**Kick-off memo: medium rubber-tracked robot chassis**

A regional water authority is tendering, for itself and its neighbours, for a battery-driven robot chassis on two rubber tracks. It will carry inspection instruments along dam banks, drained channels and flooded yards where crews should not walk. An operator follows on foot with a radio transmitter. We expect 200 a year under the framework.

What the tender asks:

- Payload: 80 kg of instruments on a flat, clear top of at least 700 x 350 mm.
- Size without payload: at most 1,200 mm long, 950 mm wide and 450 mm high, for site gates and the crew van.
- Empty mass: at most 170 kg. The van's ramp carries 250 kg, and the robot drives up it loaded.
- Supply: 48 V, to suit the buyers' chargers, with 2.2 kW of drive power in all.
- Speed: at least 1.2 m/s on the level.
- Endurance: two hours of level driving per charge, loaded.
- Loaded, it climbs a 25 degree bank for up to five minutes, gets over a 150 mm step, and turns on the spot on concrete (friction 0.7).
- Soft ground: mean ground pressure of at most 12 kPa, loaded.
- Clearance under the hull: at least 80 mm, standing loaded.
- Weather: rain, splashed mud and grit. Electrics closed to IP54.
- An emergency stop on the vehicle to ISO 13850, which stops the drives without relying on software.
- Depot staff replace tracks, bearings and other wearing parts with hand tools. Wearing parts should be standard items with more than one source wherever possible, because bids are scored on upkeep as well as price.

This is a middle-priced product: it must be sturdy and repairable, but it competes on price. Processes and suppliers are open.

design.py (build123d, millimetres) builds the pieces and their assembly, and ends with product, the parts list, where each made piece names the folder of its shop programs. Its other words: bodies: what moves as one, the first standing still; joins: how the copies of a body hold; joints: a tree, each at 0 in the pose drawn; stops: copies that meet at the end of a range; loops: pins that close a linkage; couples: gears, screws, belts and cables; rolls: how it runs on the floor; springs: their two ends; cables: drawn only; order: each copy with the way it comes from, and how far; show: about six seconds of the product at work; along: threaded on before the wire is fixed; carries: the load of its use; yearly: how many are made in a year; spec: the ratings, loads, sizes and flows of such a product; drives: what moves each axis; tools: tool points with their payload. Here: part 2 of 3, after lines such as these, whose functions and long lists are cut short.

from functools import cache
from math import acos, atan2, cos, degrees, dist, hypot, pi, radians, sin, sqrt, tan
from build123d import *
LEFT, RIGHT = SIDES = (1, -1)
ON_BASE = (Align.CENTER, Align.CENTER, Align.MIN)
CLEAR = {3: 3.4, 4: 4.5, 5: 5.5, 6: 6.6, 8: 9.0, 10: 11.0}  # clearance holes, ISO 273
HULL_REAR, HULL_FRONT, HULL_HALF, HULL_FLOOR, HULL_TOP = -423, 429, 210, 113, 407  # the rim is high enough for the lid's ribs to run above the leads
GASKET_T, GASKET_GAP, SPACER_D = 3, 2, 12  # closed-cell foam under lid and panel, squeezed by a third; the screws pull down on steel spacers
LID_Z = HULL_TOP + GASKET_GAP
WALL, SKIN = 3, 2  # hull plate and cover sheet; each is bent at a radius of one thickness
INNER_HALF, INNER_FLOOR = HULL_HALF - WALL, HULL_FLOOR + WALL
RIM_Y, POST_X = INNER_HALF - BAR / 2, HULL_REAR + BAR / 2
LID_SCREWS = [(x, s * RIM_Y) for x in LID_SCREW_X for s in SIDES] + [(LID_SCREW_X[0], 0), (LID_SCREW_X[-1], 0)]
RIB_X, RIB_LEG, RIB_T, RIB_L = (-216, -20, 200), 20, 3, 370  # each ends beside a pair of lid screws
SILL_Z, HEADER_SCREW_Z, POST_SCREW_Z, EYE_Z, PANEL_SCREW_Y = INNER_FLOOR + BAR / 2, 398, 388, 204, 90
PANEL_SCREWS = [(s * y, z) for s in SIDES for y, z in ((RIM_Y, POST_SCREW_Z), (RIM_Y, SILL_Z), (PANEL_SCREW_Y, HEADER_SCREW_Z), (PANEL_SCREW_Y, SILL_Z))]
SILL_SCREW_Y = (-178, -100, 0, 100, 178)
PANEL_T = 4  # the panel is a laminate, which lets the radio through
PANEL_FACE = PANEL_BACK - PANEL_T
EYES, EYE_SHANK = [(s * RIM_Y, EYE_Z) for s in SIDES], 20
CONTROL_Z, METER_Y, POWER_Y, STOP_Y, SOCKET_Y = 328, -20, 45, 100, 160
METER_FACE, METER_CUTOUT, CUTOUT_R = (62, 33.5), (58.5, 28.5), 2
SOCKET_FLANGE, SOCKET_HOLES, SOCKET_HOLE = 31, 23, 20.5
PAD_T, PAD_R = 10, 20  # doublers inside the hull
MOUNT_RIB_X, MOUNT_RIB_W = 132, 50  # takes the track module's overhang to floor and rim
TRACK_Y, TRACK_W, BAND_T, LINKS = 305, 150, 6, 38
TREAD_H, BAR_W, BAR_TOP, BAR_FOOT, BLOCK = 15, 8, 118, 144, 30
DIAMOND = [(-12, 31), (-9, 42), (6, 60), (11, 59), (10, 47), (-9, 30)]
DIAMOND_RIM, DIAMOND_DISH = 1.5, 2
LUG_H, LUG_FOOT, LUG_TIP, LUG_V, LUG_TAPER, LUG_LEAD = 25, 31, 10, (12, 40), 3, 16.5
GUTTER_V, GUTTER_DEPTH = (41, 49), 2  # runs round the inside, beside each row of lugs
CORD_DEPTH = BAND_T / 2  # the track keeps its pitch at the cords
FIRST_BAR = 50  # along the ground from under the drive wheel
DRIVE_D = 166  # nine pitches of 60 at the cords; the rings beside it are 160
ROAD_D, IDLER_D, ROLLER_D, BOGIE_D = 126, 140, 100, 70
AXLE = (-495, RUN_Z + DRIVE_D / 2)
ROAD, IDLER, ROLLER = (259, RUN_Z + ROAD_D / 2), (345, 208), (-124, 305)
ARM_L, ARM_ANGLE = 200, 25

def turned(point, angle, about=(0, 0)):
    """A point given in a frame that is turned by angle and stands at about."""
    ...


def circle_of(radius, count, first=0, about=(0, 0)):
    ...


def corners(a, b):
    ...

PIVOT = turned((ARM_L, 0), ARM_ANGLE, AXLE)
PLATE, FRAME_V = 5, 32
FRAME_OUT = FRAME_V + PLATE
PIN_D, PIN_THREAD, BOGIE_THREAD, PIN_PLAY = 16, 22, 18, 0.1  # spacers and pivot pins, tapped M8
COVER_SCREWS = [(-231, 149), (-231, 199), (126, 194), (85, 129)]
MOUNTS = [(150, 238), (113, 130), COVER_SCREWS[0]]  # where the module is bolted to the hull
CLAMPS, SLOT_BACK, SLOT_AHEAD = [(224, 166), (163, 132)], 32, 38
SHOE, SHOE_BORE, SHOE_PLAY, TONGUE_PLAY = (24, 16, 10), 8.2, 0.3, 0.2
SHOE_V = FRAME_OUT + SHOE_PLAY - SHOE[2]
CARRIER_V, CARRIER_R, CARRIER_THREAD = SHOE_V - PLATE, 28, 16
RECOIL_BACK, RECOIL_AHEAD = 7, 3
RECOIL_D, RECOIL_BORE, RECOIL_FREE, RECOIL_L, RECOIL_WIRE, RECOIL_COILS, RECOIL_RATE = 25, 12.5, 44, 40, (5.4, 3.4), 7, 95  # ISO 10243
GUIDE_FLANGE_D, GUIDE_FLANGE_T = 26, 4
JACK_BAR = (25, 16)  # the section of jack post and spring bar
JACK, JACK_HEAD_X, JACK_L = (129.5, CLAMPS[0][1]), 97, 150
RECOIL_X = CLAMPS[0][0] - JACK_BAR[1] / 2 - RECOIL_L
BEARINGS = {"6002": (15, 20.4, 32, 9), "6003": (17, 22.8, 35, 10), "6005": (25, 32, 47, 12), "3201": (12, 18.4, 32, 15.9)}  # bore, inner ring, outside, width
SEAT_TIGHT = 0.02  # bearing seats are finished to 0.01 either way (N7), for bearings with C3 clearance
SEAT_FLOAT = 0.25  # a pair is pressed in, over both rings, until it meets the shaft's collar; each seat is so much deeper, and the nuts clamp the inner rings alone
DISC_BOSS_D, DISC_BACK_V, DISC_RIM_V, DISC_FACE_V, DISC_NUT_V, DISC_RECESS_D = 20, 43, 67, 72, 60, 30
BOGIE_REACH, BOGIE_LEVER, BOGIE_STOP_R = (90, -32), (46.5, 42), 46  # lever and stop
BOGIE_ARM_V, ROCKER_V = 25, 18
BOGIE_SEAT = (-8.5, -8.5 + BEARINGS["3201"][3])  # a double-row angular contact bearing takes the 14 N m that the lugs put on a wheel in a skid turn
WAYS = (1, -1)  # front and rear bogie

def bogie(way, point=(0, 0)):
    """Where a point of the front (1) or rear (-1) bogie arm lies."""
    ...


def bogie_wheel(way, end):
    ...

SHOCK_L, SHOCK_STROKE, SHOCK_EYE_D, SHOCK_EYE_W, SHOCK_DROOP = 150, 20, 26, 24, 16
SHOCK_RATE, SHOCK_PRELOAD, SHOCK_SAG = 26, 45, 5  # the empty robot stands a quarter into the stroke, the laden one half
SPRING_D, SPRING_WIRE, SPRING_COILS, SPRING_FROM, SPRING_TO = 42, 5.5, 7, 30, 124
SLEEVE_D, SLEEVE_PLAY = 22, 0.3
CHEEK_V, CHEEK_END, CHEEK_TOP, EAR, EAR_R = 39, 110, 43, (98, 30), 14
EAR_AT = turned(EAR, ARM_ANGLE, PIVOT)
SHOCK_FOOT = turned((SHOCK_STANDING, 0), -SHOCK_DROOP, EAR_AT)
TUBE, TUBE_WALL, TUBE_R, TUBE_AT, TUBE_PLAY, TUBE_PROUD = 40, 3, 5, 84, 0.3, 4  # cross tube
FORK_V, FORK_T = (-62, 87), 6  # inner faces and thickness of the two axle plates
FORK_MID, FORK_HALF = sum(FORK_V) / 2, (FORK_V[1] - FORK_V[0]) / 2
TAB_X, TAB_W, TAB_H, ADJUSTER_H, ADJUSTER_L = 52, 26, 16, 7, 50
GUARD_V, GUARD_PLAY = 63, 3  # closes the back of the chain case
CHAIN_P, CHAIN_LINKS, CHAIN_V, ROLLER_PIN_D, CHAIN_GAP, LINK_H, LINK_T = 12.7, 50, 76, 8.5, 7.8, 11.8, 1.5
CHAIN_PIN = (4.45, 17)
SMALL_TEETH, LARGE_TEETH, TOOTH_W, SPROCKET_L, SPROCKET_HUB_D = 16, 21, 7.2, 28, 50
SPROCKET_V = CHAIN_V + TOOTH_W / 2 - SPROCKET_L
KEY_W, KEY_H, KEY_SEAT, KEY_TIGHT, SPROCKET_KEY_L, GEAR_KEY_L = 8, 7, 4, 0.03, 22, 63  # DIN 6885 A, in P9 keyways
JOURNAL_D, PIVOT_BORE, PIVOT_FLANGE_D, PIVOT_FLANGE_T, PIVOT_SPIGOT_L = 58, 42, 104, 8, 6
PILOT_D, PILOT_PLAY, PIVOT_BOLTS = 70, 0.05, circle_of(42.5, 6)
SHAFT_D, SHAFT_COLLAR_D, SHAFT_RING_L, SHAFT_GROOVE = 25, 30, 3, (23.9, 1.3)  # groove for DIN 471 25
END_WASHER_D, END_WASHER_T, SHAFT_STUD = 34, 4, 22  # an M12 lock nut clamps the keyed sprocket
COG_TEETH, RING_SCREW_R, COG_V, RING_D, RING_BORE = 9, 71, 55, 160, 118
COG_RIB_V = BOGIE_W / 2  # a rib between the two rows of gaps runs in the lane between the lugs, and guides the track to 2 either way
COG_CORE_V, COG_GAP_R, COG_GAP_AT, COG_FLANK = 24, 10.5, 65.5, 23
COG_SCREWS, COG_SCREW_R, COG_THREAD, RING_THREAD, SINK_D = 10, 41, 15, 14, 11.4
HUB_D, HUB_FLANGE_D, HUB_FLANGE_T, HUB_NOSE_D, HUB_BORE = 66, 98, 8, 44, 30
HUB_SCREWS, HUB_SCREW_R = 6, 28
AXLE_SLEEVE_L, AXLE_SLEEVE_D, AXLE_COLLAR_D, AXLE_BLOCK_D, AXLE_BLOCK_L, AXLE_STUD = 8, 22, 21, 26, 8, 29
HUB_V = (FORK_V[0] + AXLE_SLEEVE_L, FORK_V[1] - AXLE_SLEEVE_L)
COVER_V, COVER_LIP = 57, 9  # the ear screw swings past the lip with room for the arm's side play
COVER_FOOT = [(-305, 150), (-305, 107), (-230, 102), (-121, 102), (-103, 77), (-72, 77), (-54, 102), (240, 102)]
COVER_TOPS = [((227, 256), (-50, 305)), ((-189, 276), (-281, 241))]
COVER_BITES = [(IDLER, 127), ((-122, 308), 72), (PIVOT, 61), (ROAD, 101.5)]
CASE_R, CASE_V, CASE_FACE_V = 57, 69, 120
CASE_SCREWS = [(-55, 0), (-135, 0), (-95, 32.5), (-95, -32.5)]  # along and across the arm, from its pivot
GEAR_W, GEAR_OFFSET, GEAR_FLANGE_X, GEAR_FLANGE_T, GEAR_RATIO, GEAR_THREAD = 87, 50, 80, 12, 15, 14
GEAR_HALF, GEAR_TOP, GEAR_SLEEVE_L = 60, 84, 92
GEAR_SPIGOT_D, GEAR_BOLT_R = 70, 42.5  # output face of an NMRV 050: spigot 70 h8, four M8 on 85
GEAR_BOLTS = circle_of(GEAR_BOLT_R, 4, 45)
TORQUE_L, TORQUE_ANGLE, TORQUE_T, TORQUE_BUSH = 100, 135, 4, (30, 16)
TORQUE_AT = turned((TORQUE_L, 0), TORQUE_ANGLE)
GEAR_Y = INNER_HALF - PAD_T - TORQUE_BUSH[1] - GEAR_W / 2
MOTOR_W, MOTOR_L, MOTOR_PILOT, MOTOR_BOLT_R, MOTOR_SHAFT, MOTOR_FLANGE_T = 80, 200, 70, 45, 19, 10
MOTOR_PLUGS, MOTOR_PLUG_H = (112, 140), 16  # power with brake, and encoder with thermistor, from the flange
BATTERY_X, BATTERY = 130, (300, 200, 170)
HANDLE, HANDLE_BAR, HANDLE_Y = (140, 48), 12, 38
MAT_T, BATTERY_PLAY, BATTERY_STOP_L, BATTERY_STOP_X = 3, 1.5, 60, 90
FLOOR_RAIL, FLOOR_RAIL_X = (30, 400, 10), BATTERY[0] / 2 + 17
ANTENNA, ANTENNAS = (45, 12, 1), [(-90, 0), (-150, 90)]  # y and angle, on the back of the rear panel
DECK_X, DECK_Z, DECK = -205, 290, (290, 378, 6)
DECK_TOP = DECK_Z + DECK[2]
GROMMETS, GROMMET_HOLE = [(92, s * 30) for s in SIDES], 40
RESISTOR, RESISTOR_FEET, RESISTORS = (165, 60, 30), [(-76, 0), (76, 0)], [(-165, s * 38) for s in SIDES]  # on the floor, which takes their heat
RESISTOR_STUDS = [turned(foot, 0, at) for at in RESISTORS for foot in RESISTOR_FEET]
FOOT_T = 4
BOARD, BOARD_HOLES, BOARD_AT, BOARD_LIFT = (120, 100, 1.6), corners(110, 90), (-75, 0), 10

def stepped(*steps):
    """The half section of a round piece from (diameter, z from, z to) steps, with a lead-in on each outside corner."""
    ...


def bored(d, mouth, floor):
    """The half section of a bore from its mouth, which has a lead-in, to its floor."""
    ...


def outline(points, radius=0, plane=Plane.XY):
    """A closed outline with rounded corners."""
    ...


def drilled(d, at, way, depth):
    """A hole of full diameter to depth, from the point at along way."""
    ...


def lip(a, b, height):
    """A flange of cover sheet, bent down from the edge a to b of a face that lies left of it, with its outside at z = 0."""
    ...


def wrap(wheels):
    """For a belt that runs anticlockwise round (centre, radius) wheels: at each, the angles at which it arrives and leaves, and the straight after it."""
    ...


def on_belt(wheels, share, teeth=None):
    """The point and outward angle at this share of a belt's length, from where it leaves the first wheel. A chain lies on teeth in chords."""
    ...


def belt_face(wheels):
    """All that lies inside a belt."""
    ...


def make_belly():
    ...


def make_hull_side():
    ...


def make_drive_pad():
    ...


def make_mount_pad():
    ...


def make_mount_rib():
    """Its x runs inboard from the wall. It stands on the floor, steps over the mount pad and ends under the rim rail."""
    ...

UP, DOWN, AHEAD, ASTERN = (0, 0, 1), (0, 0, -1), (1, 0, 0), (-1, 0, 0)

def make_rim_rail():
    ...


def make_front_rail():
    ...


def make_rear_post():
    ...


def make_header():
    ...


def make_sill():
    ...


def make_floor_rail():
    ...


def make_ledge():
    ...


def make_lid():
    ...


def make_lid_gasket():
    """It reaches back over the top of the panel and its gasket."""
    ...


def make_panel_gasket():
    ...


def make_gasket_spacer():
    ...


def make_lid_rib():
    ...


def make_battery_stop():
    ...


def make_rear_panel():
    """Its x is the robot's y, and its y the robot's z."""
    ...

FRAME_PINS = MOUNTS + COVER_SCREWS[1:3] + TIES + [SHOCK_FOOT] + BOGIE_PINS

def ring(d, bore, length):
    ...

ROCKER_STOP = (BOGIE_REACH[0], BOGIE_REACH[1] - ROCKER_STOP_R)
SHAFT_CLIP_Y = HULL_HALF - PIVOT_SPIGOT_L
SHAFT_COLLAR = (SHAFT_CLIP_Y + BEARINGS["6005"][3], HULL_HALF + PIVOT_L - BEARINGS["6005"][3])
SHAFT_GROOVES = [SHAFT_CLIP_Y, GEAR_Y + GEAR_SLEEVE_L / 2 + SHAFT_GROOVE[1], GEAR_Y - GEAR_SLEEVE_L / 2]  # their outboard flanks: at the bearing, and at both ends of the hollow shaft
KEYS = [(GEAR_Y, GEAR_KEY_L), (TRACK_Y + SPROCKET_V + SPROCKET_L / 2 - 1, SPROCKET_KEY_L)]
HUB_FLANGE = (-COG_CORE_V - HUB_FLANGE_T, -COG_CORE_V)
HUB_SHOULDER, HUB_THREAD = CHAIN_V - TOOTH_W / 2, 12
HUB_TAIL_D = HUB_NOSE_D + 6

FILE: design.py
def make_hub():
    _, _, outside, width = BEARINGS["6003"]
    with BuildPart() as part:
        revolve(stepped((HUB_TAIL_D, HUB_V[0], HUB_FLANGE[0]), (HUB_FLANGE_D, *HUB_FLANGE), (HUB_D, HUB_FLANGE[1], HUB_SHOULDER), (HUB_NOSE_D, HUB_SHOULDER, HUB_V[1])), Axis.Z)
        Hole(HUB_BORE / 2)
        revolve(bored(outside - SEAT_TIGHT, HUB_V[0], HUB_V[0] + width + SEAT_FLOAT), Axis.Z, mode=Mode.SUBTRACT)
        revolve(bored(outside - SEAT_TIGHT, HUB_V[1], HUB_V[1] - width - SEAT_FLOAT), Axis.Z, mode=Mode.SUBTRACT)
        with PolarLocations(COG_SCREW_R, COG_SCREWS):
            Hole(CLEAR[6] / 2)
        for x, y in circle_of(HUB_SCREW_R, HUB_SCREWS):
            add(drilled(5, (x, y, HUB_SHOULDER), DOWN, HUB_THREAD), mode=Mode.SUBTRACT)
    return part.part


def cog_blank():
    with BuildPart() as part:
        revolve(stepped((DRIVE_D, -COG_V, COG_V)), Axis.Z)
        revolve(bored(HUB_D + 0.1, -COG_CORE_V, COG_V), Axis.Z, mode=Mode.SUBTRACT)
        for s in SIDES:
            revolve(bored(RING_BORE, s * COG_V, s * COG_CORE_V), Axis.Z, mode=Mode.SUBTRACT)
    return part.part


def cog_gap(reach):
    """The ends of one flank of the gap that takes a guide lug: on the round root, and this far from the axis."""
    root = turned((0, COG_GAP_R), COG_FLANK, (COG_GAP_AT, 0))
    return root, (reach, root[1] + (reach - root[0]) * tan(radians(COG_FLANK)))


def make_drive_cog():
    root, tip = cog_gap(DRIVE_D / 2 + 5)
    with BuildSketch() as gap:
        with BuildLine():
            Polyline(root, tip, (tip[0], -tip[1]), (root[0], -root[1]))
            ThreePointArc((root[0], -root[1]), (COG_GAP_AT - COG_GAP_R, 0), root)
        make_face()
    with BuildPart() as part:
        add(cog_blank())
        for s in SIDES:
            with BuildSketch(Plane.XY.offset(s * COG_RIB_V)), PolarLocations(0, COG_TEETH, 180 / COG_TEETH):
                add(gap.sketch)
            extrude(amount=s * COG_V, mode=Mode.SUBTRACT)
        for x, y in circle_of(COG_SCREW_R, COG_SCREWS):
            add([drilled(d, (x, y, -COG_CORE_V), UP, depth) for d, depth in ((6, COG_THREAD), (5, 2 * COG_CORE_V))], mode=Mode.SUBTRACT)
        add([drilled(5, (x, y, s * COG_V), (0, 0, -s), RING_THREAD) for x, y in circle_of(RING_SCREW_R, COG_TEETH) for s in SIDES], mode=Mode.SUBTRACT)
    return part.part


def make_cog_ring():
    with BuildPart() as part:
        with BuildSketch():
            Circle(RING_D / 2)
            Circle(RING_BORE / 2, mode=Mode.SUBTRACT)
        extrude(amount=PLATE)
        with Locations((0, 0, PLATE)), PolarLocations(RING_SCREW_R, COG_TEETH):
            CounterSinkHole(CLEAR[5] / 2, SINK_D / 2, counter_sink_angle=90)
    return part.part


AXLE_COLLAR, AXLE_SEAT, AXLE_END = FORK_HALF - AXLE_SLEEVE_L - BEARINGS["6003"][3], FORK_HALF - 1, FORK_HALF + AXLE_STUD


def make_drive_axle():
    bore, collar, seat, end = BEARINGS["6003"][0], AXLE_COLLAR, AXLE_SEAT, AXLE_END
    with BuildPart() as part:
        revolve(stepped((12, -end, -seat), (bore, -seat, -collar), (AXLE_COLLAR_D, -collar, collar), (bore, collar, seat), (12, seat, end)), Axis.Z)
    return part.part


def make_axle_sleeve():
    return ring(AXLE_SLEEVE_D, BEARINGS["6003"][0] + 0.2, AXLE_SLEEVE_L)


def make_axle_block():
    return ring(AXLE_BLOCK_D, 12.5, AXLE_BLOCK_L)


# Covers
def cover_edges():
    """Where each top lip's bend begins: the top edge moved in by the bend, between the two round bites."""
    edges = []
    for (a, b), bites in zip(COVER_TOPS, (COVER_BITES[0:2], COVER_BITES[1:3])):
        along = (Vector(b) - Vector(a)).normalized()
        start = Vector(a) + Vector(-along.Y, along.X) * 2 * SKIN
        ends = []
        for way, (centre, r) in zip((1, -1), bites):
            middle = (Vector(centre) - start).dot(along)
            point = start + along * (middle + way * sqrt(r * r - (Vector(centre) - start).length ** 2 + middle * middle))
            ends.append((point.X, point.Y))
        edges.append(tuple(ends))
    return edges


def cover_face():
    front, rear = cover_edges()
    with BuildSketch() as sketch:
        Polygon(*COVER_FOOT, *front, *rear, align=None)
        for centre, r in COVER_BITES:
            with Locations(centre):
                Circle(r, mode=Mode.SUBTRACT)
        with Locations(*COVER_SCREWS):
            Circle(CLEAR[8] / 2, mode=Mode.SUBTRACT)
    return sketch.sketch


def make_right_cover():
    with BuildPart() as part:
        extrude(cover_face(), amount=-SKIN)
        for a, b in cover_edges():
            add(lip(a, b, COVER_LIP))
    return part.part


def make_left_cover():
    with BuildPart() as part:
        add(make_right_cover())
        mirror(about=Plane.XY, mode=Mode.REPLACE)
    return part.part


CASE_FLAT = CASE_R - 2 * SKIN
CASE_EDGES = [((-ARM_L, -CASE_FLAT), (0, -CASE_FLAT)), ((0, CASE_FLAT), (-ARM_L, CASE_FLAT))]
CASE_DEPTH, CASE_SEAM = CASE_FACE_V - CASE_V, 0.2


def case_face():
    with BuildSketch() as sketch:
        with Locations((-ARM_L / 2, 0)):
            SlotCenterToCenter(ARM_L, 2 * CASE_R - SKIN)
            Rectangle(2 * ARM_L, 2 * CASE_FLAT, mode=Mode.INTERSECT)
        with Locations(*CASE_SCREWS):
            Circle(CLEAR[6] / 2, mode=Mode.SUBTRACT)
    return sketch.sketch


def make_chain_case():
    with BuildPart() as part:
        extrude(case_face(), amount=-SKIN)
        for a, b in CASE_EDGES:
            add(lip(a, b, CASE_DEPTH))
    return part.part


def make_case_end():
    with BuildPart() as part:
        with BuildSketch():
            Circle(CASE_R)
            Circle(CASE_R - SKIN, mode=Mode.SUBTRACT)
            Rectangle(CASE_R, 2 * CASE_R, align=(Align.MIN, Align.CENTER), mode=Mode.INTERSECT)
        extrude(amount=CASE_DEPTH - SKIN)
    return part.part


# Bought: track and chain drive
TRACK_WHEELS = [(AXLE, DRIVE_D / 2), (ROAD, ROAD_D / 2), (IDLER, IDLER_D / 2), (ROLLER, ROLLER_D / 2)]
TRACK_OUTSIDE = [(centre, r + BAND_T) for centre, r in TRACK_WHEELS]
TRACK_CORDS = [(centre, r - CORD_DEPTH) for centre, r in TRACK_OUTSIDE]
TRACK_L = sum(radians(b - a) * r + straight for (_, r), (a, b, straight) in zip(TRACK_CORDS, wrap(TRACK_CORDS)))


def on_track(link, ahead=0):
    """The point and outward angle of the track's outer face, at a place that is measured along its cords."""
    point, angle = on_belt(TRACK_CORDS, link / LINKS + (FIRST_BAR + ahead) / TRACK_L)
    return turned((CORD_DEPTH, 0), angle, point), angle


def tread_bar():
    """x runs along the track, y across it, z out of its outer face."""
    with BuildPart() as part:
        extrude(outline([(-BAR_FOOT / 2, -1), (BAR_FOOT / 2, -1), (BAR_FOOT / 2, 0), (BAR_TOP / 2, TREAD_H), (-BAR_TOP / 2, TREAD_H), (-BAR_FOOT / 2, 0)], plane=Plane.YZ), amount=BAR_W / 2, both=True)
        with BuildSketch(Plane.XY.offset(TREAD_H)):
            RectangleRounded(BLOCK, BLOCK, 3)
        extrude(amount=-TREAD_H - BAND_T / 2)
    return part.part


def tread_diamonds():
    with BuildPart() as part:
        with BuildSketch(Plane.XY.offset(TREAD_H)) as top:
            add(outline(DIAMOND))
        extrude(amount=-TREAD_H - BAND_T / 2)
        with BuildSketch(Plane.XY.offset(TREAD_H)):
            add(top.sketch_local)
            offset(amount=-DIAMOND_RIM, kind=Kind.INTERSECTION)
        extrude(amount=-DIAMOND_DISH, mode=Mode.SUBTRACT)
        mirror(about=Plane.XZ)
    return part.part


def guide_lugs():
    with BuildPart() as part:
        for z, length, width in ((1 - BAND_T, LUG_FOOT, LUG_V[1] - LUG_V[0]), (-BAND_T - LUG_H, LUG_TIP, LUG_V[1] - LUG_V[0] - 2 * LUG_TAPER)):
            with BuildSketch(Plane.XY.offset(z)), Locations((0, sum(LUG_V) / 2)):
                Rectangle(length, width)
        loft(ruled=True)
        mirror(about=Plane.XZ)
    return part.part


def make_track():
    def places(link, ahead=0):
        spots = [on_track(k + link, ahead) for k in range(LINKS)]
        return [Plane(point, x_dir=turned((0, 1), angle), z_dir=turned((1, 0), angle)).location for point, angle in spots]

    patterns = [(tread_bar(), places(0)), (tread_diamonds(), places(0.5)), (guide_lugs(), places(0, LUG_LEAD))]
    with BuildPart() as part:
        with BuildSketch():
            add(belt_face(TRACK_OUTSIDE))
            add(belt_face(TRACK_WHEELS), mode=Mode.SUBTRACT)
        extrude(amount=TRACK_W / 2, both=True)
        with BuildSketch(*[Plane.XY.offset(s * sum(GUTTER_V) / 2) for s in SIDES]):
            add(belt_face([(centre, r + GUTTER_DEPTH) for centre, r in TRACK_WHEELS]))
        extrude(amount=(GUTTER_V[1] - GUTTER_V[0]) / 2, both=True, mode=Mode.SUBTRACT)
        for feature, spots in patterns:
            with Locations(*spots):
                add(feature)
        split(bisect_by=Plane.XZ, keep=Keep.BOTTOM)  # the tread lies flat on the ground
    return part.part


def pitch_radius(teeth):
    return CHAIN_P / 2 / sin(pi / teeth)


CHAIN_WHEELS = [(AXLE, pitch_radius(LARGE_TEETH)), (PIVOT, pitch_radius(SMALL_TEETH))]
COG_TURN = on_track(-3.5, LUG_LEAD)[1]  # the teeth stand between the lugs, which puts the ring screws half a pitch on


def chain_pins(lead):
    return [on_belt(CHAIN_WHEELS, (k + lead) / CHAIN_LINKS, (LARGE_TEETH, SMALL_TEETH)) for k in range(CHAIN_LINKS)]


CHAIN_PINS = chain_pins((COG_TURN - min(chain_pins(0))[1]) * LARGE_TEETH / 360 % 1)
SHAFT_TURN = max(CHAIN_PINS)[1]


def make_chain():
    pins = [Vector(point) for point, _ in CHAIN_PINS]
    with BuildPart() as part:
        for layer in (0, 1):
            with BuildSketch(Plane.XY.offset(CHAIN_GAP / 2 + layer * LINK_T)):
                for k in range(layer, CHAIN_LINKS, 2):
                    SlotCenterPoint((pins[k - 1] + pins[k]) / 2, pins[k], LINK_H - layer)
            extrude(amount=LINK_T)
        mirror(about=Plane.XY)
        with Locations(*pins):
            Cylinder(ROLLER_PIN_D / 2, CHAIN_GAP)
            Cylinder(CHAIN_PIN[0] / 2, CHAIN_PIN[1])
    return part.part


def sprocket_face(teeth, first=0):
    """Roller seats joined by flanks that are struck from the next seat."""
    seat, step = ROLLER_PIN_D / 2 + 0.03, 360 / teeth
    chord, flank, rise = pitch_radius(teeth) * cos(pi / teeth), CHAIN_P - seat, 4.6
    root, tip = CHAIN_P / 2 - seat, sqrt(flank**2 - rise**2) - CHAIN_P / 2
    with BuildSketch() as sketch:
        with BuildLine():
            for k in range(teeth):
                a = first + (k + 0.5) * step
                tooth = [turned(p, a) for p in ((chord, -root), (chord + rise, -tip), (chord + rise, tip), (chord, root))]
                RadiusArc(tooth[0], tooth[1], -flank)
                Line(tooth[1], tooth[2])
                RadiusArc(tooth[2], tooth[3], -flank)
                ThreePointArc(tooth[3], turned((pitch_radius(teeth) - seat, 0), a + step / 2), turned((chord, -root), a + step))
        make_face()
    return sketch.sketch


def keyed_bore(d, key_w, over):
    with BuildSketch() as sketch:
        Circle(d / 2)
        Rectangle(d / 2 + over, key_w, align=(Align.MIN, Align.CENTER))
    return sketch.sketch


def make_shaft_sprocket():
    with BuildPart() as part:
        Cylinder(SPROCKET_HUB_D / 2, SPROCKET_L, align=ON_BASE)
        with BuildSketch(Plane.XY.offset(SPROCKET_L)):
            add(sprocket_face(SMALL_TEETH))
        extrude(amount=-TOOTH_W)
        extrude(keyed_bore(SHAFT_D + 0.04, KEY_W + 0.04, 3.3), amount=SPROCKET_L, mode=Mode.SUBTRACT)
    return part.part


def make_hub_sprocket():
    with BuildPart() as part:
        extrude(sprocket_face(LARGE_TEETH), amount=TOOTH_W)
        Hole(HUB_NOSE_D / 2 + 0.05)
        with PolarLocations(HUB_SCREW_R, HUB_SCREWS):
            Hole(CLEAR[5] / 2)
    return part.part


def make_key(length):
    with BuildPart() as part:
        with BuildSketch(Plane((SHAFT_D / 2 - KEY_SEAT, 0, 0), x_dir=UP, z_dir=AHEAD)):
            SlotOverall(length, KEY_W)
        extrude(amount=KEY_H)
    return part.part


# Bought: gear motor
WORM_AXIS = Plane((0, GEAR_OFFSET, 0), x_dir=(0, 1, 0), z_dir=AHEAD)
MOTOR_BOLTS = circle_of(MOTOR_BOLT_R, 4, 45)


def make_gearbox():
    with BuildPart() as part:
        extrude(outline([(-GEAR_HALF, -GEAR_HALF), (GEAR_HALF, -GEAR_HALF), (GEAR_HALF, GEAR_TOP), (-GEAR_HALF, GEAR_TOP)], 10), amount=GEAR_W / 2 - 1, both=True)
        Cylinder(50, GEAR_W)
        Cylinder((GEAR_SPIGOT_D - PILOT_PLAY) / 2, GEAR_SLEEVE_L - 1)
        with BuildSketch(WORM_AXIS.offset(-60)):
            Circle(28)
        extrude(amount=130)
        with BuildSketch(WORM_AXIS.offset(GEAR_FLANGE_X)):
            RectangleRounded(MOTOR_W, MOTOR_W, 6)
            with Locations(*MOTOR_BOLTS):
                Circle(6 / 2, mode=Mode.SUBTRACT)
        extrude(amount=-GEAR_FLANGE_T)
        add([drilled(8, (x, y, s * GEAR_W / 2), (0, 0, -s), GEAR_THREAD) for x, y in GEAR_BOLTS for s in SIDES], mode=Mode.SUBTRACT)
        Hole(40.1 / 2)
        Cylinder(40, 30, mode=Mode.SUBTRACT)
        for d, start, length in ((20.1, -55, 20), (28, -35, 70), (32.1, 35, 35), (28.1, 70, 10), (MOTOR_PILOT + 0.05, GEAR_FLANGE_X - 4, 4)):
            add(drilled(d, (start, GEAR_OFFSET, 0), AHEAD, length), mode=Mode.SUBTRACT)
    return part.part


def make_gearbox_wheel():
    with BuildPart() as part:
        Cylinder(20, GEAR_SLEEVE_L)
        Cylinder(37.5, 29.8)
        extrude(keyed_bore(SHAFT_D + 0.04, KEY_W + 0.04, 3.3), amount=GEAR_W, both=True, mode=Mode.SUBTRACT)
    return part.part


def make_gearbox_worm():
    """Its z is the worm's axis, with 0 at the motor flange."""
    with BuildPart() as part:
        revolve(stepped((20, -GEAR_FLANGE_X - 54.9, -GEAR_FLANGE_X - 34), (24, -GEAR_FLANGE_X - 34, -44.9), (32, -44.9, -10.1), (28, -10.1, -5)), Axis.Z)
        extrude(keyed_bore(MOTOR_SHAFT + 0.04, 6.04, 2.8), amount=-38, mode=Mode.SUBTRACT)
    return part.part


def make_torque_arm():
    """Its x runs from the shaft to the bush."""
    d, length = TORQUE_BUSH
    with BuildPart() as part:
        extrude(belt_face([((0, 0), GEAR_BOLT_R + 10), ((TORQUE_L, 0), d / 2 + 3)]), amount=TORQUE_T)
        Hole(GEAR_SPIGOT_D / 2)
        with PolarLocations(GEAR_BOLT_R, len(GEAR_BOLTS)):
            Hole(CLEAR[8] / 2)
        with Locations((TORQUE_L, 0)):
            Cylinder(d / 2, length, align=ON_BASE)
            Hole(10.2 / 2)
    return part.part


def make_motor():
    """The shaft leaves toward -z, the plugs toward +x."""
    with BuildPart() as part:
        with BuildSketch():
            RectangleRounded(MOTOR_W, MOTOR_W, 6)
            with Locations(*MOTOR_BOLTS):
                Circle(CLEAR[6] / 2, mode=Mode.SUBTRACT)
        extrude(amount=MOTOR_FLANGE_T)
        with BuildSketch() as body:
            Rectangle(MOTOR_W, MOTOR_W)
            chamfer(body.vertices(), 26)
        extrude(amount=MOTOR_L)
        add(drilled(MOTOR_PILOT, (0, 0, 0), DOWN, 3))
        for z, d in zip(MOTOR_PLUGS, (22, 16)):
            add(drilled(d, (MOTOR_W / 2, 0, z), AHEAD, MOTOR_PLUG_H))
        for d, start, length in ((MOTOR_SHAFT + 0.1, -3, 138), (46, 15, 95)):
            add(drilled(d, (0, 0, start), UP, length), mode=Mode.SUBTRACT)
    return part.part


def make_motor_rotor():
    with BuildPart() as part:
        revolve(stepped((MOTOR_SHAFT, -35, 15.1), (45, 15.1, 109.9), (MOTOR_SHAFT, 109.9, 134)), Axis.Z)
        with BuildSketch(Plane((6, 0, -20), x_dir=UP, z_dir=AHEAD)):
            SlotOverall(25, 6)
        extrude(amount=6)
    return part.part


# Bought: shock absorber; its z runs from the body's eye to the rod's. The rod is drawn right out, the spring as it stands
PISTON = (76, 86)


def shock_eye(z):
    with BuildPart() as part:
        with BuildSketch(Plane.XZ), Locations((0, z)):
            Circle(SHOCK_EYE_D / 2)
            Circle(PIN_D / 2, mode=Mode.SUBTRACT)
        extrude(amount=SHOCK_EYE_W / 2, both=True)
    return part.part


def make_shock_body():
    with BuildPart() as part:
        revolve(stepped((16, 10, 18), (26, 18, SPRING_FROM - 6), (SPRING_D + 2, SPRING_FROM - 6, SPRING_FROM), (26, SPRING_FROM, PISTON[1] + 8)), Axis.Z)
        add(shock_eye(0))
        add(drilled(20.1, (0, 0, PISTON[1]), DOWN, PISTON[1] - PISTON[0] + SHOCK_STROKE), mode=Mode.SUBTRACT)
        add(drilled(10.1, (0, 0, PISTON[1]), UP, 8), mode=Mode.SUBTRACT)
    return part.part


def make_shock_rod():
    with BuildPart() as part:
        revolve(stepped((20, *PISTON), (10, PISTON[1], SPRING_TO), (SPRING_D + 2, SPRING_TO, SPRING_TO + 4), (16, SPRING_TO + 4, SHOCK_L - 10)), Axis.Z)
        add(shock_eye(SHOCK_L))
    return part.part


def make_shock_spring():
    height = SPRING_TO - SHOCK_SAG - SPRING_FROM - SPRING_WIRE
    with BuildPart() as part:
        with BuildLine():
            coil = Helix(height / SPRING_COILS, height, (SPRING_D - SPRING_WIRE) / 2, center=(0, 0, SPRING_WIRE / 2))
        with BuildSketch(Plane(coil @ 0, z_dir=coil % 0)):
            Circle(SPRING_WIRE / 2)
        sweep(is_frenet=True)
    return part.part


def make_recoil_spring():
    """Flat wire, with both ends ground."""
    wide, thick = RECOIL_WIRE
    radius = (RECOIL_D - wide) / 2
    with BuildPart() as part:
        with BuildLine():
            coil = Helix(RECOIL_L / RECOIL_COILS, RECOIL_L, radius)
        with BuildSketch(Plane.XZ), Locations((radius, 0)):
            Rectangle(wide, thick)
        sweep(path=coil, is_frenet=True)
        Box(2 * RECOIL_D, 2 * RECOIL_D, RECOIL_L, align=ON_BASE, mode=Mode.INTERSECT)
    return part.part


# Bought: electrics. Each kind of socket has its own size, so that a plug goes only where it belongs. Terminals are (x, y, kind) on a unit's top face.
SOCKETS = {"plus": (20, 20), "minus": (24, 16), "feed plus": (16, 16), "feed minus": (20, 12), "motor": (24, 24), "encoder": (10, 20), "bus": (8, 14), "resistor": (12, 16), "charge": (14, 18),
           "auxiliary": (10, 10), "small minus": (12, 8), "precharge": (8, 8), "coil": (8, 18), "converter": (12, 14), "12 V": (8, 11), "radio": (6, 10), "antenna": (5, 5)}
BATTERY_PLUGS = {"plus": (-125, -20, "plus"), "minus": (-125, 20, "minus")}
DRIVER_PLUGS = {"plus": (52, 28, "feed plus"), "minus": (52, -28, "feed minus"), "motor": (20, 0, "motor"), "resistor": (-10, 0, "resistor"), "encoder": (-33, 0, "encoder"), "bus": (-55, 0, "bus")}
FUSE_BOX_PLUGS = {"plus in": (22, -22, "plus"), "minus in": (21, 1, "minus"), "charge": (25, 23, "charge"), "plus out": (-22, -22, "plus"), "minus left": (-22, 26, "feed minus"),
                  "minus right": (-22, 6, "feed minus"), "auxiliary": (0, -26, "auxiliary"), "precharge": (0, -8, "precharge"), "small minus": (3, 26, "small minus")}

CONTACTOR_PLUGS = {"in": (16, -16, "plus"), "left": (16, 17, "feed plus"), "right": (-16, 17, "feed plus"), "precharge": (-6, -3, "precharge"), "coil": (-22, -16, "coil")}
CONVERTER_PLUGS = {"in": (14, 0, "converter"), "out": (-14, 0, "12 V")}
RECEIVER_PLUGS = {"out": (7.5, 0, "radio"), "antenna 1": (-7.5, 6, "antenna"), "antenna 2": (-7.5, -6, "antenna")}
RESISTOR_PLUGS = {"lead": (58, 0, "resistor")}
PLUG_H = 6


def keyed_plugs(plugs, z):
    """Socket housings, each with one corner cut off as its key."""
    with BuildSketch(Plane.XY.offset(z)) as sketch:
        for x, y, kind in plugs.values():
            a, b = (side / 2 for side in SOCKETS[kind])
            with Locations((x, y)):
                Polygon((-a, -b), (a, -b), (a, b / 2), (a / 2, b), (-a, b), align=None)
    return sketch.sketch


def make_unit(size, feet, plugs, room=5):
    """A boxed unit on a foot plate, with room beside each screw."""
    along = max(abs(x) for x, _ in feet) > max(abs(y) for _, y in feet)
    reach = 2 * (max(abs(foot[0 if along else 1]) for foot in feet) - room)
    with BuildPart() as part:
        with BuildSketch():
            RectangleRounded(*size[:2], 3)
            with Locations(*feet):
                Circle(CLEAR[4] / 2, mode=Mode.SUBTRACT)
        extrude(amount=FOOT_T)
        with BuildSketch():
            RectangleRounded(*((reach, size[1]) if along else (size[0], reach)), 3)
        extrude(amount=size[2])
        extrude(keyed_plugs(plugs, size[2]), amount=PLUG_H)
    return part.part


def make_battery():
    length, height = HANDLE
    with BuildPart() as part:
        Box(*BATTERY, align=ON_BASE)
        fillet(part.edges().filter_by(Axis.Y), 4)
        with BuildSketch(*[Plane.XZ.offset(s * HANDLE_Y) for s in SIDES]), Locations((0, BATTERY[2])):
            RectangleRounded(length, 2 * height, 2 * HANDLE_BAR)
            RectangleRounded(length - 2 * HANDLE_BAR, 2 * (height - HANDLE_BAR), HANDLE_BAR, mode=Mode.SUBTRACT)
        extrude(amount=HANDLE_BAR / 2, both=True)
        extrude(keyed_plugs(BATTERY_PLUGS, BATTERY[2]), amount=PLUG_H)
    return part.part


def make_grommet():
    with BuildPart() as part:
        revolve(stepped((GROMMET_HOLE + 6, -2, 0), (GROMMET_HOLE, 0, DECK[2]), (GROMMET_HOLE + 6, DECK[2], DECK[2] + 2)), Axis.Z)
        Hole(GROMMET_HOLE / 2 - 3)
    return part.part


def make_antenna():
    with BuildPart() as part:
        Box(*ANTENNA, align=ON_BASE)
    return part.part


# Panel parts: the panel's face is at z = 0, the outside above it
STOP_TRAVEL, POWER_TRAVEL, STOP_DEPTH, POWER_DEPTH, METER_DEPTH, SOCKET_DEPTH = 4, 1.5, 44, 30, 20, 16
STOP_BEZEL_D, POWER_BEZEL_D, BARREL_D, SOCKET_BARREL_D = 30, 25, 22, 20
SEAL_T, SEAL_GAP = 0.6, 0.5  # each comes with a flat seal, which its flange squeezes onto the panel
SOCKET_FACE = SEAL_GAP + 2
METER_BODY = (METER_CUTOUT[0] - 0.4, METER_CUTOUT[1] - 0.4)


def make_button_seal(d):
    with BuildPart() as part:
        Cylinder(d / 2, SEAL_T, align=ON_BASE)
        Hole(BARREL_D / 2)
    return part.part


def make_stop_button():
    with BuildPart() as part:
        revolve(stepped((BARREL_D, -16, SEAL_GAP), (STOP_BEZEL_D, SEAL_GAP, 10)), Axis.Z)
        add(drilled(12.1, (0, 0, 10), DOWN, 20), mode=Mode.SUBTRACT)
        add(drilled(16.1, (0, 0, 2), DOWN, 3 + STOP_TRAVEL), mode=Mode.SUBTRACT)
        add(drilled(26.2, (0, 0, 10), DOWN, STOP_TRAVEL + 2), mode=Mode.SUBTRACT)
    return part.part


def make_stop_mushroom():
    with BuildPart() as part:
        with BuildSketch(Plane.XZ):
            with BuildLine():
                Polyline((0, 38), (0, -1), (8, -1), (8, 2), (6, 2), (6, 9), (13, 9), (13, 14.2), (14.5, 14.2), (14.5, 28), (19, 28), (20, 29), (20, 33))
                RadiusArc((20, 33), (0, 38), -42.5)
            make_face()
        revolve(axis=Axis.Z)
    return part.part


def make_stop_contacts():
    with BuildPart() as part:
        with BuildSketch(Plane.XY.offset(-PANEL_T)):
            RectangleRounded(30, 36, 3)
        extrude(amount=PANEL_T - STOP_DEPTH)
        add(drilled(BARREL_D, (0, 0, -PANEL_T), DOWN, 17), mode=Mode.SUBTRACT)
    return part.part


def make_power_button():
    with BuildPart() as part:
        revolve(stepped((18, -POWER_DEPTH, -18), (BARREL_D, -18, SEAL_GAP), (POWER_BEZEL_D, SEAL_GAP, 2)), Axis.Z)
        add(drilled(16.1, (0, 0, 2), DOWN, 6), mode=Mode.SUBTRACT)
        add(drilled(18.1, (0, 0, -2), DOWN, 2 + POWER_TRAVEL), mode=Mode.SUBTRACT)
    return part.part


def make_power_cap():
    with BuildPart() as part:
        revolve(stepped((18, -4, -2), (16, -2, 2)), Axis.Z)
    return part.part


def make_meter():
    w, h = METER_BODY
    with BuildPart() as part:
        with Locations((0, 0, SEAL_GAP)):
            Box(*METER_FACE, 1.5, align=ON_BASE)
        with BuildSketch(Plane.XY.offset(SEAL_GAP)):
            RectangleRounded(w, h, CUTOUT_R)
        extrude(amount=-METER_DEPTH - SEAL_GAP)
        for s in SIDES:
            extrude(outline([(s * w / 2, -PANEL_T), (s * (w / 2 + 0.7), -PANEL_T), (s * w / 2, -PANEL_T - 6)], plane=Plane.XZ), amount=5, both=True)
            with Locations((s * (w / 2 - 2), 0, -METER_DEPTH)):
                Box(1.6, 12, METER_DEPTH - 1, align=ON_BASE, mode=Mode.SUBTRACT)
    return part.part


def make_meter_seal():
    with BuildPart() as part:
        with BuildSketch():
            Rectangle(*METER_FACE)
            RectangleRounded(*METER_BODY, CUTOUT_R, mode=Mode.SUBTRACT)
        extrude(amount=SEAL_T)
    return part.part


def socket_flange(z):
    with BuildSketch(Plane.XY.offset(z)) as sketch:
        RectangleRounded(SOCKET_FLANGE, SOCKET_FLANGE, 3)
        with Locations(*corners(SOCKET_HOLES, SOCKET_HOLES)):
            Circle(CLEAR[3] / 2, mode=Mode.SUBTRACT)
    return sketch.sketch


def make_socket():
    with BuildPart() as part:
        extrude(socket_flange(SEAL_GAP), amount=SOCKET_FACE - SEAL_GAP)
        revolve(stepped((SOCKET_BARREL_D, -SOCKET_DEPTH, 1), (22, 1, 13)), Axis.Z)
        add(drilled(17, (0, 0, 13), DOWN, 8), mode=Mode.SUBTRACT)
    return part.part


def make_socket_seal():
    with BuildPart() as part:
        extrude(socket_flange(0), amount=SEAL_T)
        Hole(SOCKET_BARREL_D / 2)
    return part.part


def make_socket_cap():
    with BuildPart() as part:
        revolve(stepped((26, 5, 15)), Axis.Z)
        add(drilled(22, (0, 0, 5), UP, 8), mode=Mode.SUBTRACT)
        with BuildSketch(Plane.XY.offset(15)):
            SlotCenterPoint((8, 0), (16, 0), 5)
        extrude(amount=1.5)
    return part.part


# Bought: standard parts
CAP_HEADS = {3: (5.5, 2.5), 4: (7, 3), 5: (8.5, 4), 6: (10, 5), 8: (13, 6), 10: (16, 8)}  # ISO 4762: head, key
BUTTON_HEADS = {3: (5.7, 1.65, 2), 6: (10.5, 3.3, 4), 8: (14, 4.4, 5)}  # ISO 7380: head, height, key
COLLARS = {8: (17.8, 1.5)}  # ISO 7380-2: the collar under a button head, and its thickness
HEXAGONS = {3: (5.5, 2, 2.4), 4: (7, 2.8, 3.2), 6: (10, 4, 5.2), 8: (13, 5.3, 6.8), 10: (16, 6.4, 8.4), 12: (18, 7.5, 10.8), 22: (25, 0, 3)}  # across flats, head, nut
RACE_DEPTH = 2
WASHERS = {6: (6.4, 12, 1.6), 8: (8.4, 16, 1.6), 10: (10.5, 25, 4)}  # ISO 7089, DIN 7349


def hexagon(flats, z=0):
    with BuildSketch(Plane.XY.offset(z)) as sketch:
        RegularPolygon(flats / 2, 6, major_radius=False)
    return sketch.sketch


@cache
def make_cap_screw(d, length):
    head, key = CAP_HEADS[d]
    with BuildPart() as part:
        revolve(stepped((d, -length, 0), (head, 0, d)), Axis.Z)
        extrude(hexagon(key, d), amount=-0.55 * d, mode=Mode.SUBTRACT)
    return part.part


@cache
def make_button_screw(d, length):
    head, height, key = BUTTON_HEADS[d]
    with BuildPart() as part:
        with BuildSketch(Plane.XZ):
            with BuildLine():
                Polyline((0.6 * key, height), (0, height), (0, -length), (d / 2, -length), (d / 2, 0), (head / 2, 0), (head / 2, 0.15 * height))
                RadiusArc((head / 2, 0.15 * height), (0.6 * key, height), -0.6 * head)
            make_face()
        revolve(axis=Axis.Z)
        extrude(hexagon(key, height), amount=-0.6 * height, mode=Mode.SUBTRACT)
    return part.part


def make_collar_screw(d, length):
    """A button screw with a collar, no higher than the plain one."""
    collar, thickness = COLLARS[d]
    with BuildPart() as part:
        add(make_button_screw(d, length))
        Cylinder(collar / 2, thickness, align=ON_BASE)
    return part.part


def make_sunk_screw(length):
    with BuildPart() as part:
        revolve(outline([(0, -length), (2.5, -length), (2.5, -3.1), (5.6, 0), (0, 0)], plane=Plane.XZ), Axis.Z)
        extrude(hexagon(3), amount=-2, mode=Mode.SUBTRACT)
    return part.part


@cache
def make_hex_bolt(d, length):
    with BuildPart() as part:
        extrude(hexagon(HEXAGONS[d][0]), amount=HEXAGONS[d][1])
        add(drilled(d, (0, 0, 0), DOWN, length))
    return part.part


def make_nut(d):
    with BuildPart() as part:
        extrude(hexagon(HEXAGONS[d][0]), amount=HEXAGONS[d][2])
        Hole(d / 2)
    return part.part


def make_lock_nut(d):
    """ISO 7040."""
    flats, _, height = HEXAGONS[d]
    with BuildPart() as part:
        add(make_nut(d))
        with Locations((0, 0, height)):
            Cone(0.47 * flats, 0.4 * flats, 0.3 * d, align=ON_BASE)
        Hole(d / 2)
    return part.part


def make_washer(d):
    bore, outside, thickness = WASHERS[d]
    with BuildPart() as part:
        Cylinder(outside / 2, thickness, align=ON_BASE)
        Hole(bore / 2)
    return part.part


def make_standoff(d, length, stud, depth):
    with BuildPart() as part:
        extrude(hexagon(HEXAGONS[d][0]), amount=length)
        add(drilled(d, (0, 0, 0), DOWN, stud))
        add(drilled(d, (0, 0, length), DOWN, depth), mode=Mode.SUBTRACT)
    return part.part


def make_clinch_stud(d, length):
    with BuildPart() as part:
        Cylinder(d / 2, length, align=ON_BASE)
    return part.part


def make_eye_bolt():
    """M8, with the eye of DIN 580."""
    with BuildPart() as part:
        revolve(stepped((8, -EYE_SHANK, 0), (20, 0, 6)), Axis.Z)
        with Locations((0, 0, 20)):
            Torus(14, 4.2, rotation=(90, 0, 0))
    return part.part


def make_inner_ring(name):
    bore, shoulder, _, width = BEARINGS[name]
    with BuildPart() as part:
        Cylinder(shoulder / 2, width, align=ON_BASE)
        with Locations((0, 0, width / 2)):
            Cylinder(shoulder / 2 + RACE_DEPTH, width / 2)
        Hole(bore / 2)
    return part.part


def make_outer_ring(name):
    _, shoulder, outside, width = BEARINGS[name]
    with BuildPart() as part:
        Cylinder(outside / 2, width, align=ON_BASE)
        Hole(shoulder / 2 + 0.3)
        with Locations((0, 0, width / 2)):
            Cylinder(shoulder / 2 + RACE_DEPTH + 0.05, width / 2 + 0.1, mode=Mode.SUBTRACT)
    return part.part


def make_circlip(outside, bore):
    with BuildPart() as part:
        with BuildSketch():
            Circle(outside / 2)
            Circle(bore / 2, mode=Mode.SUBTRACT)
            Rectangle(outside, 5, align=(Align.MIN, Align.CENTER), mode=Mode.SUBTRACT)
        extrude(amount=1.2)
    return part.part


# Where the copies stand
COVER_STANDOFF = (8, COVER_V - FRAME_OUT, 14, 14)  # thread, length, stud, depth
CASE_STANDOFF = (6, CASE_FACE_V - SKIN - FORK_V[1] - FORK_T, 6, 14)
BOARD_STANDOFF = (3, BOARD_LIFT, 6, 7)
BIG_WHEELS = {"idler": IDLER, "road wheel": ROAD, "return roller": ROLLER}
BOGIE_WHEELS = [bogie_wheel(way, end) for way in WAYS for end in WAYS]
ROCKERS = [bogie(way, BOGIE_REACH) for way in WAYS]
LEVERS = [bogie(way, BOGIE_LEVER) for way in WAYS]
SHOCKS = [(SHOCK_FOOT, EAR_AT), (LEVERS[1], LEVERS[0])]
INBOARD_FIRST = (-1, 1)


def spot(side, point, v=0):
    return [point[0], side * (TRACK_Y + v), point[1]]


def module_places(side):
    """Every copy that one side has, by piece. Pairs are listed inboard first."""

    def on(point, v=0, way=1, turn=0):
        """A round piece whose z points outboard (way 1) or inboard."""
        return Plane(spot(side, point, v), x_dir=(cos(radians(turn)), 0, sin(radians(turn))), z_dir=(0, side * way, 0)).location

    def flat(point, v, t=PLATE, turn=0, way=1):
        """A plate from v to v + t, whose y points up; way -1 turns it end for end."""
        face = max(v, v + t, key=lambda u: u * side * way)
        return Plane(spot(side, point, face), x_dir=(way * cos(radians(turn)), 0, sin(radians(turn))), z_dir=(0, -way, 0)).location

    def pairs(points, v, middle=0, turn=0):
        return [on(point, middle + way * v, way, turn) for point in points for way in INBOARD_FIRST]

    def plates(point, v, middle=0, t=PLATE, **how):
        return [flat(point, middle + way * v, way * t, **how) for way in INBOARD_FIRST]

    def forward(point, v, way=1, x_dir=UP):
        return Plane(spot(side, point, v), x_dir=x_dir, z_dir=(way, 0, 0)).location

    def shock(a, b, start=0):
        along = Vector(b[0] - a[0], 0, b[1] - a[1]).normalized()
        return Plane(Vector(spot(side, a)) + along * start, x_dir=(along.Z, 0, -along.X), z_dir=along).location

    wall, gear, pad = HULL_HALF - TRACK_Y, GEAR_Y - TRACK_Y, INNER_HALF - PAD_T - TRACK_Y
    worm, gear_face = (PIVOT[0] + GEAR_FLANGE_X, PIVOT[1] + GEAR_OFFSET), gear + GEAR_W / 2
    fork_out = FORK_HALF + FORK_T
    adjusters = [FORK_MID + way * (fork_out + ADJUSTER_H) for way in INBOARD_FIRST]
    case_screws = [turned(p, ARM_ANGLE, PIVOT) for p in CASE_SCREWS]
    wheels = list(BIG_WHEELS.values())
    shaft_bearings = [on(PIVOT, SHAFT_CLIP_Y - TRACK_Y), on(PIVOT, SHAFT_COLLAR[1] - TRACK_Y)]
    hub_bearings = pairs([AXLE], FORK_HALF - AXLE_SLEEVE_L - BEARINGS["6003"][3], FORK_MID)
    spindle_bearings = pairs(wheels, FRAME_OUT - BEARINGS["6002"][3])
    bogie_bearings = [on(p, BOGIE_SEAT[0]) for p in BOGIE_WHEELS]
    sleeve_v = SHOCK_EYE_W / 2 + SLEEVE_PLAY / 2
    return {
        "Hull side": [flat((0, 0), wall, -WALL)],
        "Drive pad": [flat(PIVOT, pad, PAD_T)],
        "Mount pad": [flat((0, 0), pad, PAD_T)],
        "Mount rib": [Plane((MOUNT_RIB_X + side * PLATE / 2, side * INNER_HALF, 0), x_dir=(0, -side, 0), z_dir=(-side, 0, 0)).location],
        "Rim rail": [Pos(0, side * RIM_Y, HULL_TOP)],
        "Rear post": [Pos(POST_X, side * RIM_Y, 0)],
        "Ledge": [Pos(DECK_X, side * INNER_HALF, DECK_Z) * Rot(0, 0, 90 - 90 * side)],
        "Mount post": [on(p, wall) for p in MOUNTS],
        "Mount bolt": [on(p, pad, -1) for p in MOUNTS],
        "Pivot tube": [on(PIVOT, wall)],
        "Pivot screw": [on(turned(p, 0, PIVOT), wall + PIVOT_FLANGE_T) for p in PIVOT_BOLTS],
        "Drive shaft": [on(PIVOT, -TRACK_Y, turn=SHAFT_TURN)],
        "Shaft bearing inner": shaft_bearings,
        "Shaft bearing outer": shaft_bearings,
        "Shaft circlip": [on(PIVOT, y - TRACK_Y, -1) for y in SHAFT_GROOVES],
        "Gear key": [on(PIVOT, KEYS[0][0] - TRACK_Y, turn=SHAFT_TURN)],
        "Sprocket key": [on(PIVOT, KEYS[1][0] - TRACK_Y, turn=SHAFT_TURN)],
        "Shaft ring": [on(PIVOT, SPROCKET_V - SHAFT_RING_L)],
        "Shaft sprocket": [on(PIVOT, SPROCKET_V, turn=SHAFT_TURN)],
        "End washer": [on(PIVOT, SPROCKET_V + SPROCKET_L)],
        "End nut": [on(PIVOT, SPROCKET_V + SPROCKET_L + END_WASHER_T)],
        "Gearbox": [flat(PIVOT, gear, 0)],
        "Gearbox wheel": [on(PIVOT, gear, turn=SHAFT_TURN)],
        "Gearbox worm": [forward(worm, gear)],
        "Torque arm": [on(PIVOT, gear_face, turn=TORQUE_ANGLE)],
        "Torque bolt": [on(turned(TORQUE_AT, 0, PIVOT), gear_face, -1)],
        "Gearbox screw": [on(turned(p, 0, PIVOT), gear_face + TORQUE_T) for p in GEAR_BOLTS],
        "Motor": [forward(worm, gear, x_dir=(0, -side, 0))],
        "Motor rotor": [forward(worm, gear)],
        "Motor screw": [forward((worm[0] + MOTOR_FLANGE_T, worm[1] + z), gear + v) for v, z in MOTOR_BOLTS],
        "Frame plate": plates((0, 0), FRAME_V),
        "Frame pin": [on(p) for p in FRAME_PINS if p != SHOCK_FOOT],
        "Shock pin": [on(SHOCK_FOOT)],
        "Jack post": [on(JACK)],
        "Inner frame screw": [on(p, -FRAME_OUT, -1) for p in FRAME_PINS[len(MOUNTS):] + [JACK]],
        "Outer frame screw": [on(p, FRAME_OUT) for p in FRAME_PINS + [JACK] if p not in COVER_SCREWS],
        "Standoff nut": [on(COVER_SCREWS[3], FRAME_V, -1)],
        "Cover standoff": [on(p, FRAME_OUT) for p in COVER_SCREWS],
        "Cover screw": [on(p, COVER_V + SKIN) for p in COVER_SCREWS],
        "Jack screw": [forward((JACK_HEAD_X, JACK[1]), 0, -1)],
        "Jack nut": [forward((JACK[0] - JACK_BAR[0] / 2, JACK[1]), 0, -1)],
        "Seat nut": [forward((RECOIL_X - GUIDE_FLANGE_T, JACK[1]), 0, -1)],
        "Spring guide": [forward((RECOIL_X, JACK[1]), 0)],
        "Recoil spring": [forward((RECOIL_X, JACK[1]), 0)],
        "Spring bar": [on(CLAMPS[0])],
        "Stop nut": [forward((CLAMPS[0][0] + JACK_BAR[1] / 2 + RECOIL_AHEAD, JACK[1]), 0)],
        "Carrier plate": plates((0, 0), CARRIER_V),
        "Carrier pin": [on(CLAMPS[1])],
        "Slide shoe": pairs(CLAMPS, SHOE_V),
        "Clamp washer": pairs(CLAMPS, SHOE_V + SHOE[2]),
        "Clamp bolt": pairs(CLAMPS, SHOE_V + SHOE[2] + WASHERS[8][2]),
        "Carrier housing": [on(IDLER), on(ROAD)],
        "Roller housing": [on(ROLLER)],
        "Spindle": [on(p) for p in wheels],
        "Spindle bearing inner": spindle_bearings,
        "Spindle bearing outer": spindle_bearings,
        "Idler disc": pairs([IDLER], 0),
        "Road disc": pairs([ROAD], 0),
        "Roller disc": pairs([ROLLER], 0),
        "Spindle washer": pairs(wheels, DISC_NUT_V),
        "Spindle nut": pairs(wheels, DISC_NUT_V + WASHERS[10][2]),
        "Bogie arm": [at for way in WAYS for at in plates(bogie(way), BOGIE_ARM_V, way=way)],
        "Bogie bush": pairs([bogie(way) for way in WAYS], BOGIE_ARM_V + PLATE) + pairs(ROCKERS, ROCKER_V + PLATE),
        "Bogie pin": [on(p) for p in ROCKERS + LEVERS],
        "Rocker stop": [on(bogie(way, ROCKER_STOP)) for way in WAYS],
        "Rocker washer": pairs(ROCKERS, BOGIE_ARM_V + PLATE),
        "Rocker bolt": pairs(ROCKERS, BOGIE_ARM_V + PLATE + WASHERS[8][2]),
        "Lever screw": pairs(LEVERS, BOGIE_ARM_V + PLATE),
        "Stop screw": pairs([bogie(way, ROCKER_STOP) for way in WAYS], BOGIE_ARM_V + PLATE),
        "Rocker plate": [at for p in ROCKERS for at in plates(p, ROCKER_V)],
        "Bogie wheel": [on(p) for p in BOGIE_WHEELS],
        "Bogie bearing inner": bogie_bearings,
        "Bogie bearing outer": bogie_bearings,
        "Bogie circlip": [on(p, BOGIE_SEAT[1], turn=90) for p in BOGIE_WHEELS],
        "Bogie axle": [on(p) for p in BOGIE_WHEELS],
        "Bogie collar": [on(p, BOGIE_SEAT[1]) for p in BOGIE_WHEELS],
        "Bogie axle screw": pairs(BOGIE_WHEELS, ROCKER_V + PLATE),
        "Shock body": [shock(*ends) for ends in SHOCKS],
        "Shock rod": [shock(*ends, -SHOCK_SAG) for ends in SHOCKS],
        "Shock spring": [shock(*ends, SPRING_FROM) for ends in SHOCKS],
        "Frame sleeve": pairs([SHOCK_FOOT], sleeve_v),
        "Bogie sleeve": pairs(LEVERS, sleeve_v),
        "Ear sleeve": pairs([EAR_AT], SHOCK_EYE_W / 2),
        "Ear pin": [on(EAR_AT)],
        "Ear screw": pairs([EAR_AT], CHEEK_V + PLATE),
        "Arm cheek": plates(PIVOT, CHEEK_V, turn=ARM_ANGLE),
        "Arm bush": [on(PIVOT, way * CHEEK_V, -way) for way in INBOARD_FIRST],
        "Arm tube": [on(turned((-TUBE_AT, 0), ARM_ANGLE, PIVOT), FORK_MID, turn=ARM_ANGLE)],
        "Chain guard": [flat(PIVOT, GUARD_V, SKIN, ARM_ANGLE)],
        "Axle plate": plates(AXLE, FORK_HALF, FORK_MID, FORK_T),
        "Adjuster tab": [forward((AXLE[0] + TAB_X, AXLE[1]), FORK_MID + way * fork_out, x_dir=(0, 0, -side * way)) for way in INBOARD_FIRST],
        "Adjuster screw": [forward((AXLE[0] + AXLE_BLOCK_D / 2 + ADJUSTER_L, AXLE[1]), v) for v in adjusters],
        "Adjuster nut": [forward((AXLE[0] + TAB_X, AXLE[1]), v, -1) for v in adjusters],
        "Drive axle": [on(AXLE, FORK_MID)],
        "Axle sleeve": pairs([AXLE], FORK_HALF - AXLE_SLEEVE_L, FORK_MID),
        "Axle block": pairs([AXLE], fork_out, FORK_MID),
        "Axle nut": pairs([AXLE], fork_out + AXLE_BLOCK_L, FORK_MID),
        "Hub": [on(AXLE, turn=COG_TURN)],
        "Hub bearing inner": hub_bearings,
        "Hub bearing outer": hub_bearings,
        "Hub sprocket": [on(AXLE, HUB_SHOULDER, turn=COG_TURN)],
        "Sprocket screw": [on(p, HUB_SHOULDER + TOOTH_W) for p in circle_of(HUB_SCREW_R, HUB_SCREWS, COG_TURN, AXLE)],
        "Drive cog": [on(AXLE, turn=COG_TURN)],
        "Cog screw": [on(p, HUB_FLANGE[0], -1) for p in circle_of(COG_SCREW_R, COG_SCREWS, COG_TURN, AXLE)],
        "Inner cog ring": [on(AXLE, -COG_V, -1, COG_TURN)],
        "Cog ring": [on(AXLE, COG_V, 1, COG_TURN)],
        "Ring screw": pairs(circle_of(RING_SCREW_R, COG_TEETH, COG_TURN, AXLE), COG_V + PLATE - 0.1),
        "Chain": [flat((0, 0), CHAIN_V, 0)],
        "Track": [flat((0, 0), 0, 0)],
        "Case standoff": [on(p, FORK_V[1] + FORK_T) for p in case_screws],
        "Chain case": [on(PIVOT, CASE_FACE_V, turn=ARM_ANGLE)],
        "Case end": [on(turned((x, 0), ARM_ANGLE, PIVOT), CASE_V, turn=ARM_ANGLE + turn) for x, turn in ((CASE_SEAM, 0), (-ARM_L - CASE_SEAM, 180))],
        "Case screw": [on(p, CASE_FACE_V) for p in case_screws],
    }


def on_panel(y, z, out=0, way=1, turn=0):
    return Plane((PANEL_FACE - out, y, z), x_dir=(0, cos(radians(turn)), sin(radians(turn))), z_dir=(-way, 0, 0)).location


def on_deck(point, z=0):
    return Pos(DECK_X + point[0], point[1], DECK_TOP + z)


MODULES = {side: module_places(side) for side in SIDES}
PLACES = {name: MODULES[LEFT][name] + MODULES[RIGHT][name] for name in MODULES[LEFT]}
SOCKET_SCREWS = [turned(p, 0, (SOCKET_Y, CONTROL_Z)) for p in corners(SOCKET_HOLES, SOCKET_HOLES)]
STRAP_Z = INNER_FLOOR + FLOOR_RAIL[2]
LID_SPACERS, PANEL_SPACERS = [Pos(x, y, HULL_TOP) for x, y in LID_SCREWS], [on_panel(y, z, -PANEL_T, -1) for y, z in PANEL_SCREWS + EYES]


def each(name, piece):
    return [at * piece for at in PLACES[name]]


if __name__ == "__main__":
    assembly = Compound(children=[
        Location() * make_belly(),  # Belly-1
        *each("Hull side", make_hull_side()),  # Hull side
        *each("Drive pad", make_drive_pad()),  # Drive pad
        *each("Mount pad", make_mount_pad()),  # Mount pad
        *each("Mount rib", make_mount_rib()),  # Mount rib
        *each("Rim rail", make_rim_rail()),  # Rim rail
        Pos(0, 0, HULL_TOP) * make_front_rail(),  # Front rail-1
        *each("Rear post", make_rear_post()),  # Rear post
        Pos(POST_X, 0, HULL_TOP) * make_header(),  # Header-1
        Pos(POST_X, 0, SILL_Z) * make_sill(),  # Sill-1
        *[Pos(POST_X, y, HULL_FLOOR) * Rot(180, 0, 0) * make_cap_screw(6, 16) for y in SILL_SCREW_Y],  # Sill screw
        *each("Ledge", make_ledge()),  # Ledge
        *[Pos(BATTERY_X + way * FLOOR_RAIL_X, 0, INNER_FLOOR) * make_floor_rail() for way in WAYS],  # Floor rail
        *[Plane((BATTERY_X + way * BATTERY_STOP_X, s * (BATTERY[1] / 2 + BATTERY_PLAY), INNER_FLOOR), x_dir=(0, s, 0), z_dir=(s, 0, 0)).location * make_battery_stop()
          for s in SIDES for way in WAYS],  # Battery stop
        *[Pos(x, y, HULL_FLOOR) * make_clinch_stud(4, 12) for x, y in RESISTOR_STUDS],  # Resistor stud
        *[Pos(x, y, INNER_FLOOR) * make_unit(RESISTOR, RESISTOR_FEET, RESISTOR_PLUGS, room=8) for x, y in RESISTORS],  # Brake resistor
        *[Pos(x, y, INNER_FLOOR + FOOT_T) * make_nut(4) for x, y in RESISTOR_STUDS],  # Resistor nut
        Pos(0, 0, HULL_TOP) * make_lid_gasket(),  # Lid gasket-1
        Plane.YZ.offset(HULL_REAR - GASKET_T).location * make_panel_gasket(),  # Panel gasket-1
        *[at * make_gasket_spacer() for at in LID_SPACERS + PANEL_SPACERS],  # Gasket spacer
        Pos(0, 0, LID_Z + SKIN) * make_lid(),  # Lid-1
        *[Pos(x, 0, LID_Z) * Rot(-90, 0, 0) * make_lid_rib() for x in RIB_X],  # Lid rib
        *[Pos(x, y, LID_Z + SKIN) * make_cap_screw(6, 12) for x, y in LID_SCREWS],  # Lid screw
        Plane.YZ.offset(PANEL_FACE).location * make_rear_panel(),  # Rear panel-1
        *[on_panel(y, z) * make_washer(6) for y, z in PANEL_SCREWS],  # Panel washer
        *[on_panel(y, z, WASHERS[6][2]) * make_cap_screw(6, 16) for y, z in PANEL_SCREWS],  # Panel screw
        *[on_panel(y, z, turn=90) * make_eye_bolt() for y, z in EYES],  # Eye bolt
        *[on_panel(y, CONTROL_Z, -PANEL_T, -1, turn) * make_antenna() for y, turn in ANTENNAS],  # Antenna
        on_panel(METER_Y, CONTROL_Z) * make_meter(),  # Battery meter-1
        on_panel(METER_Y, CONTROL_Z) * make_meter_seal(),  # Meter seal-1
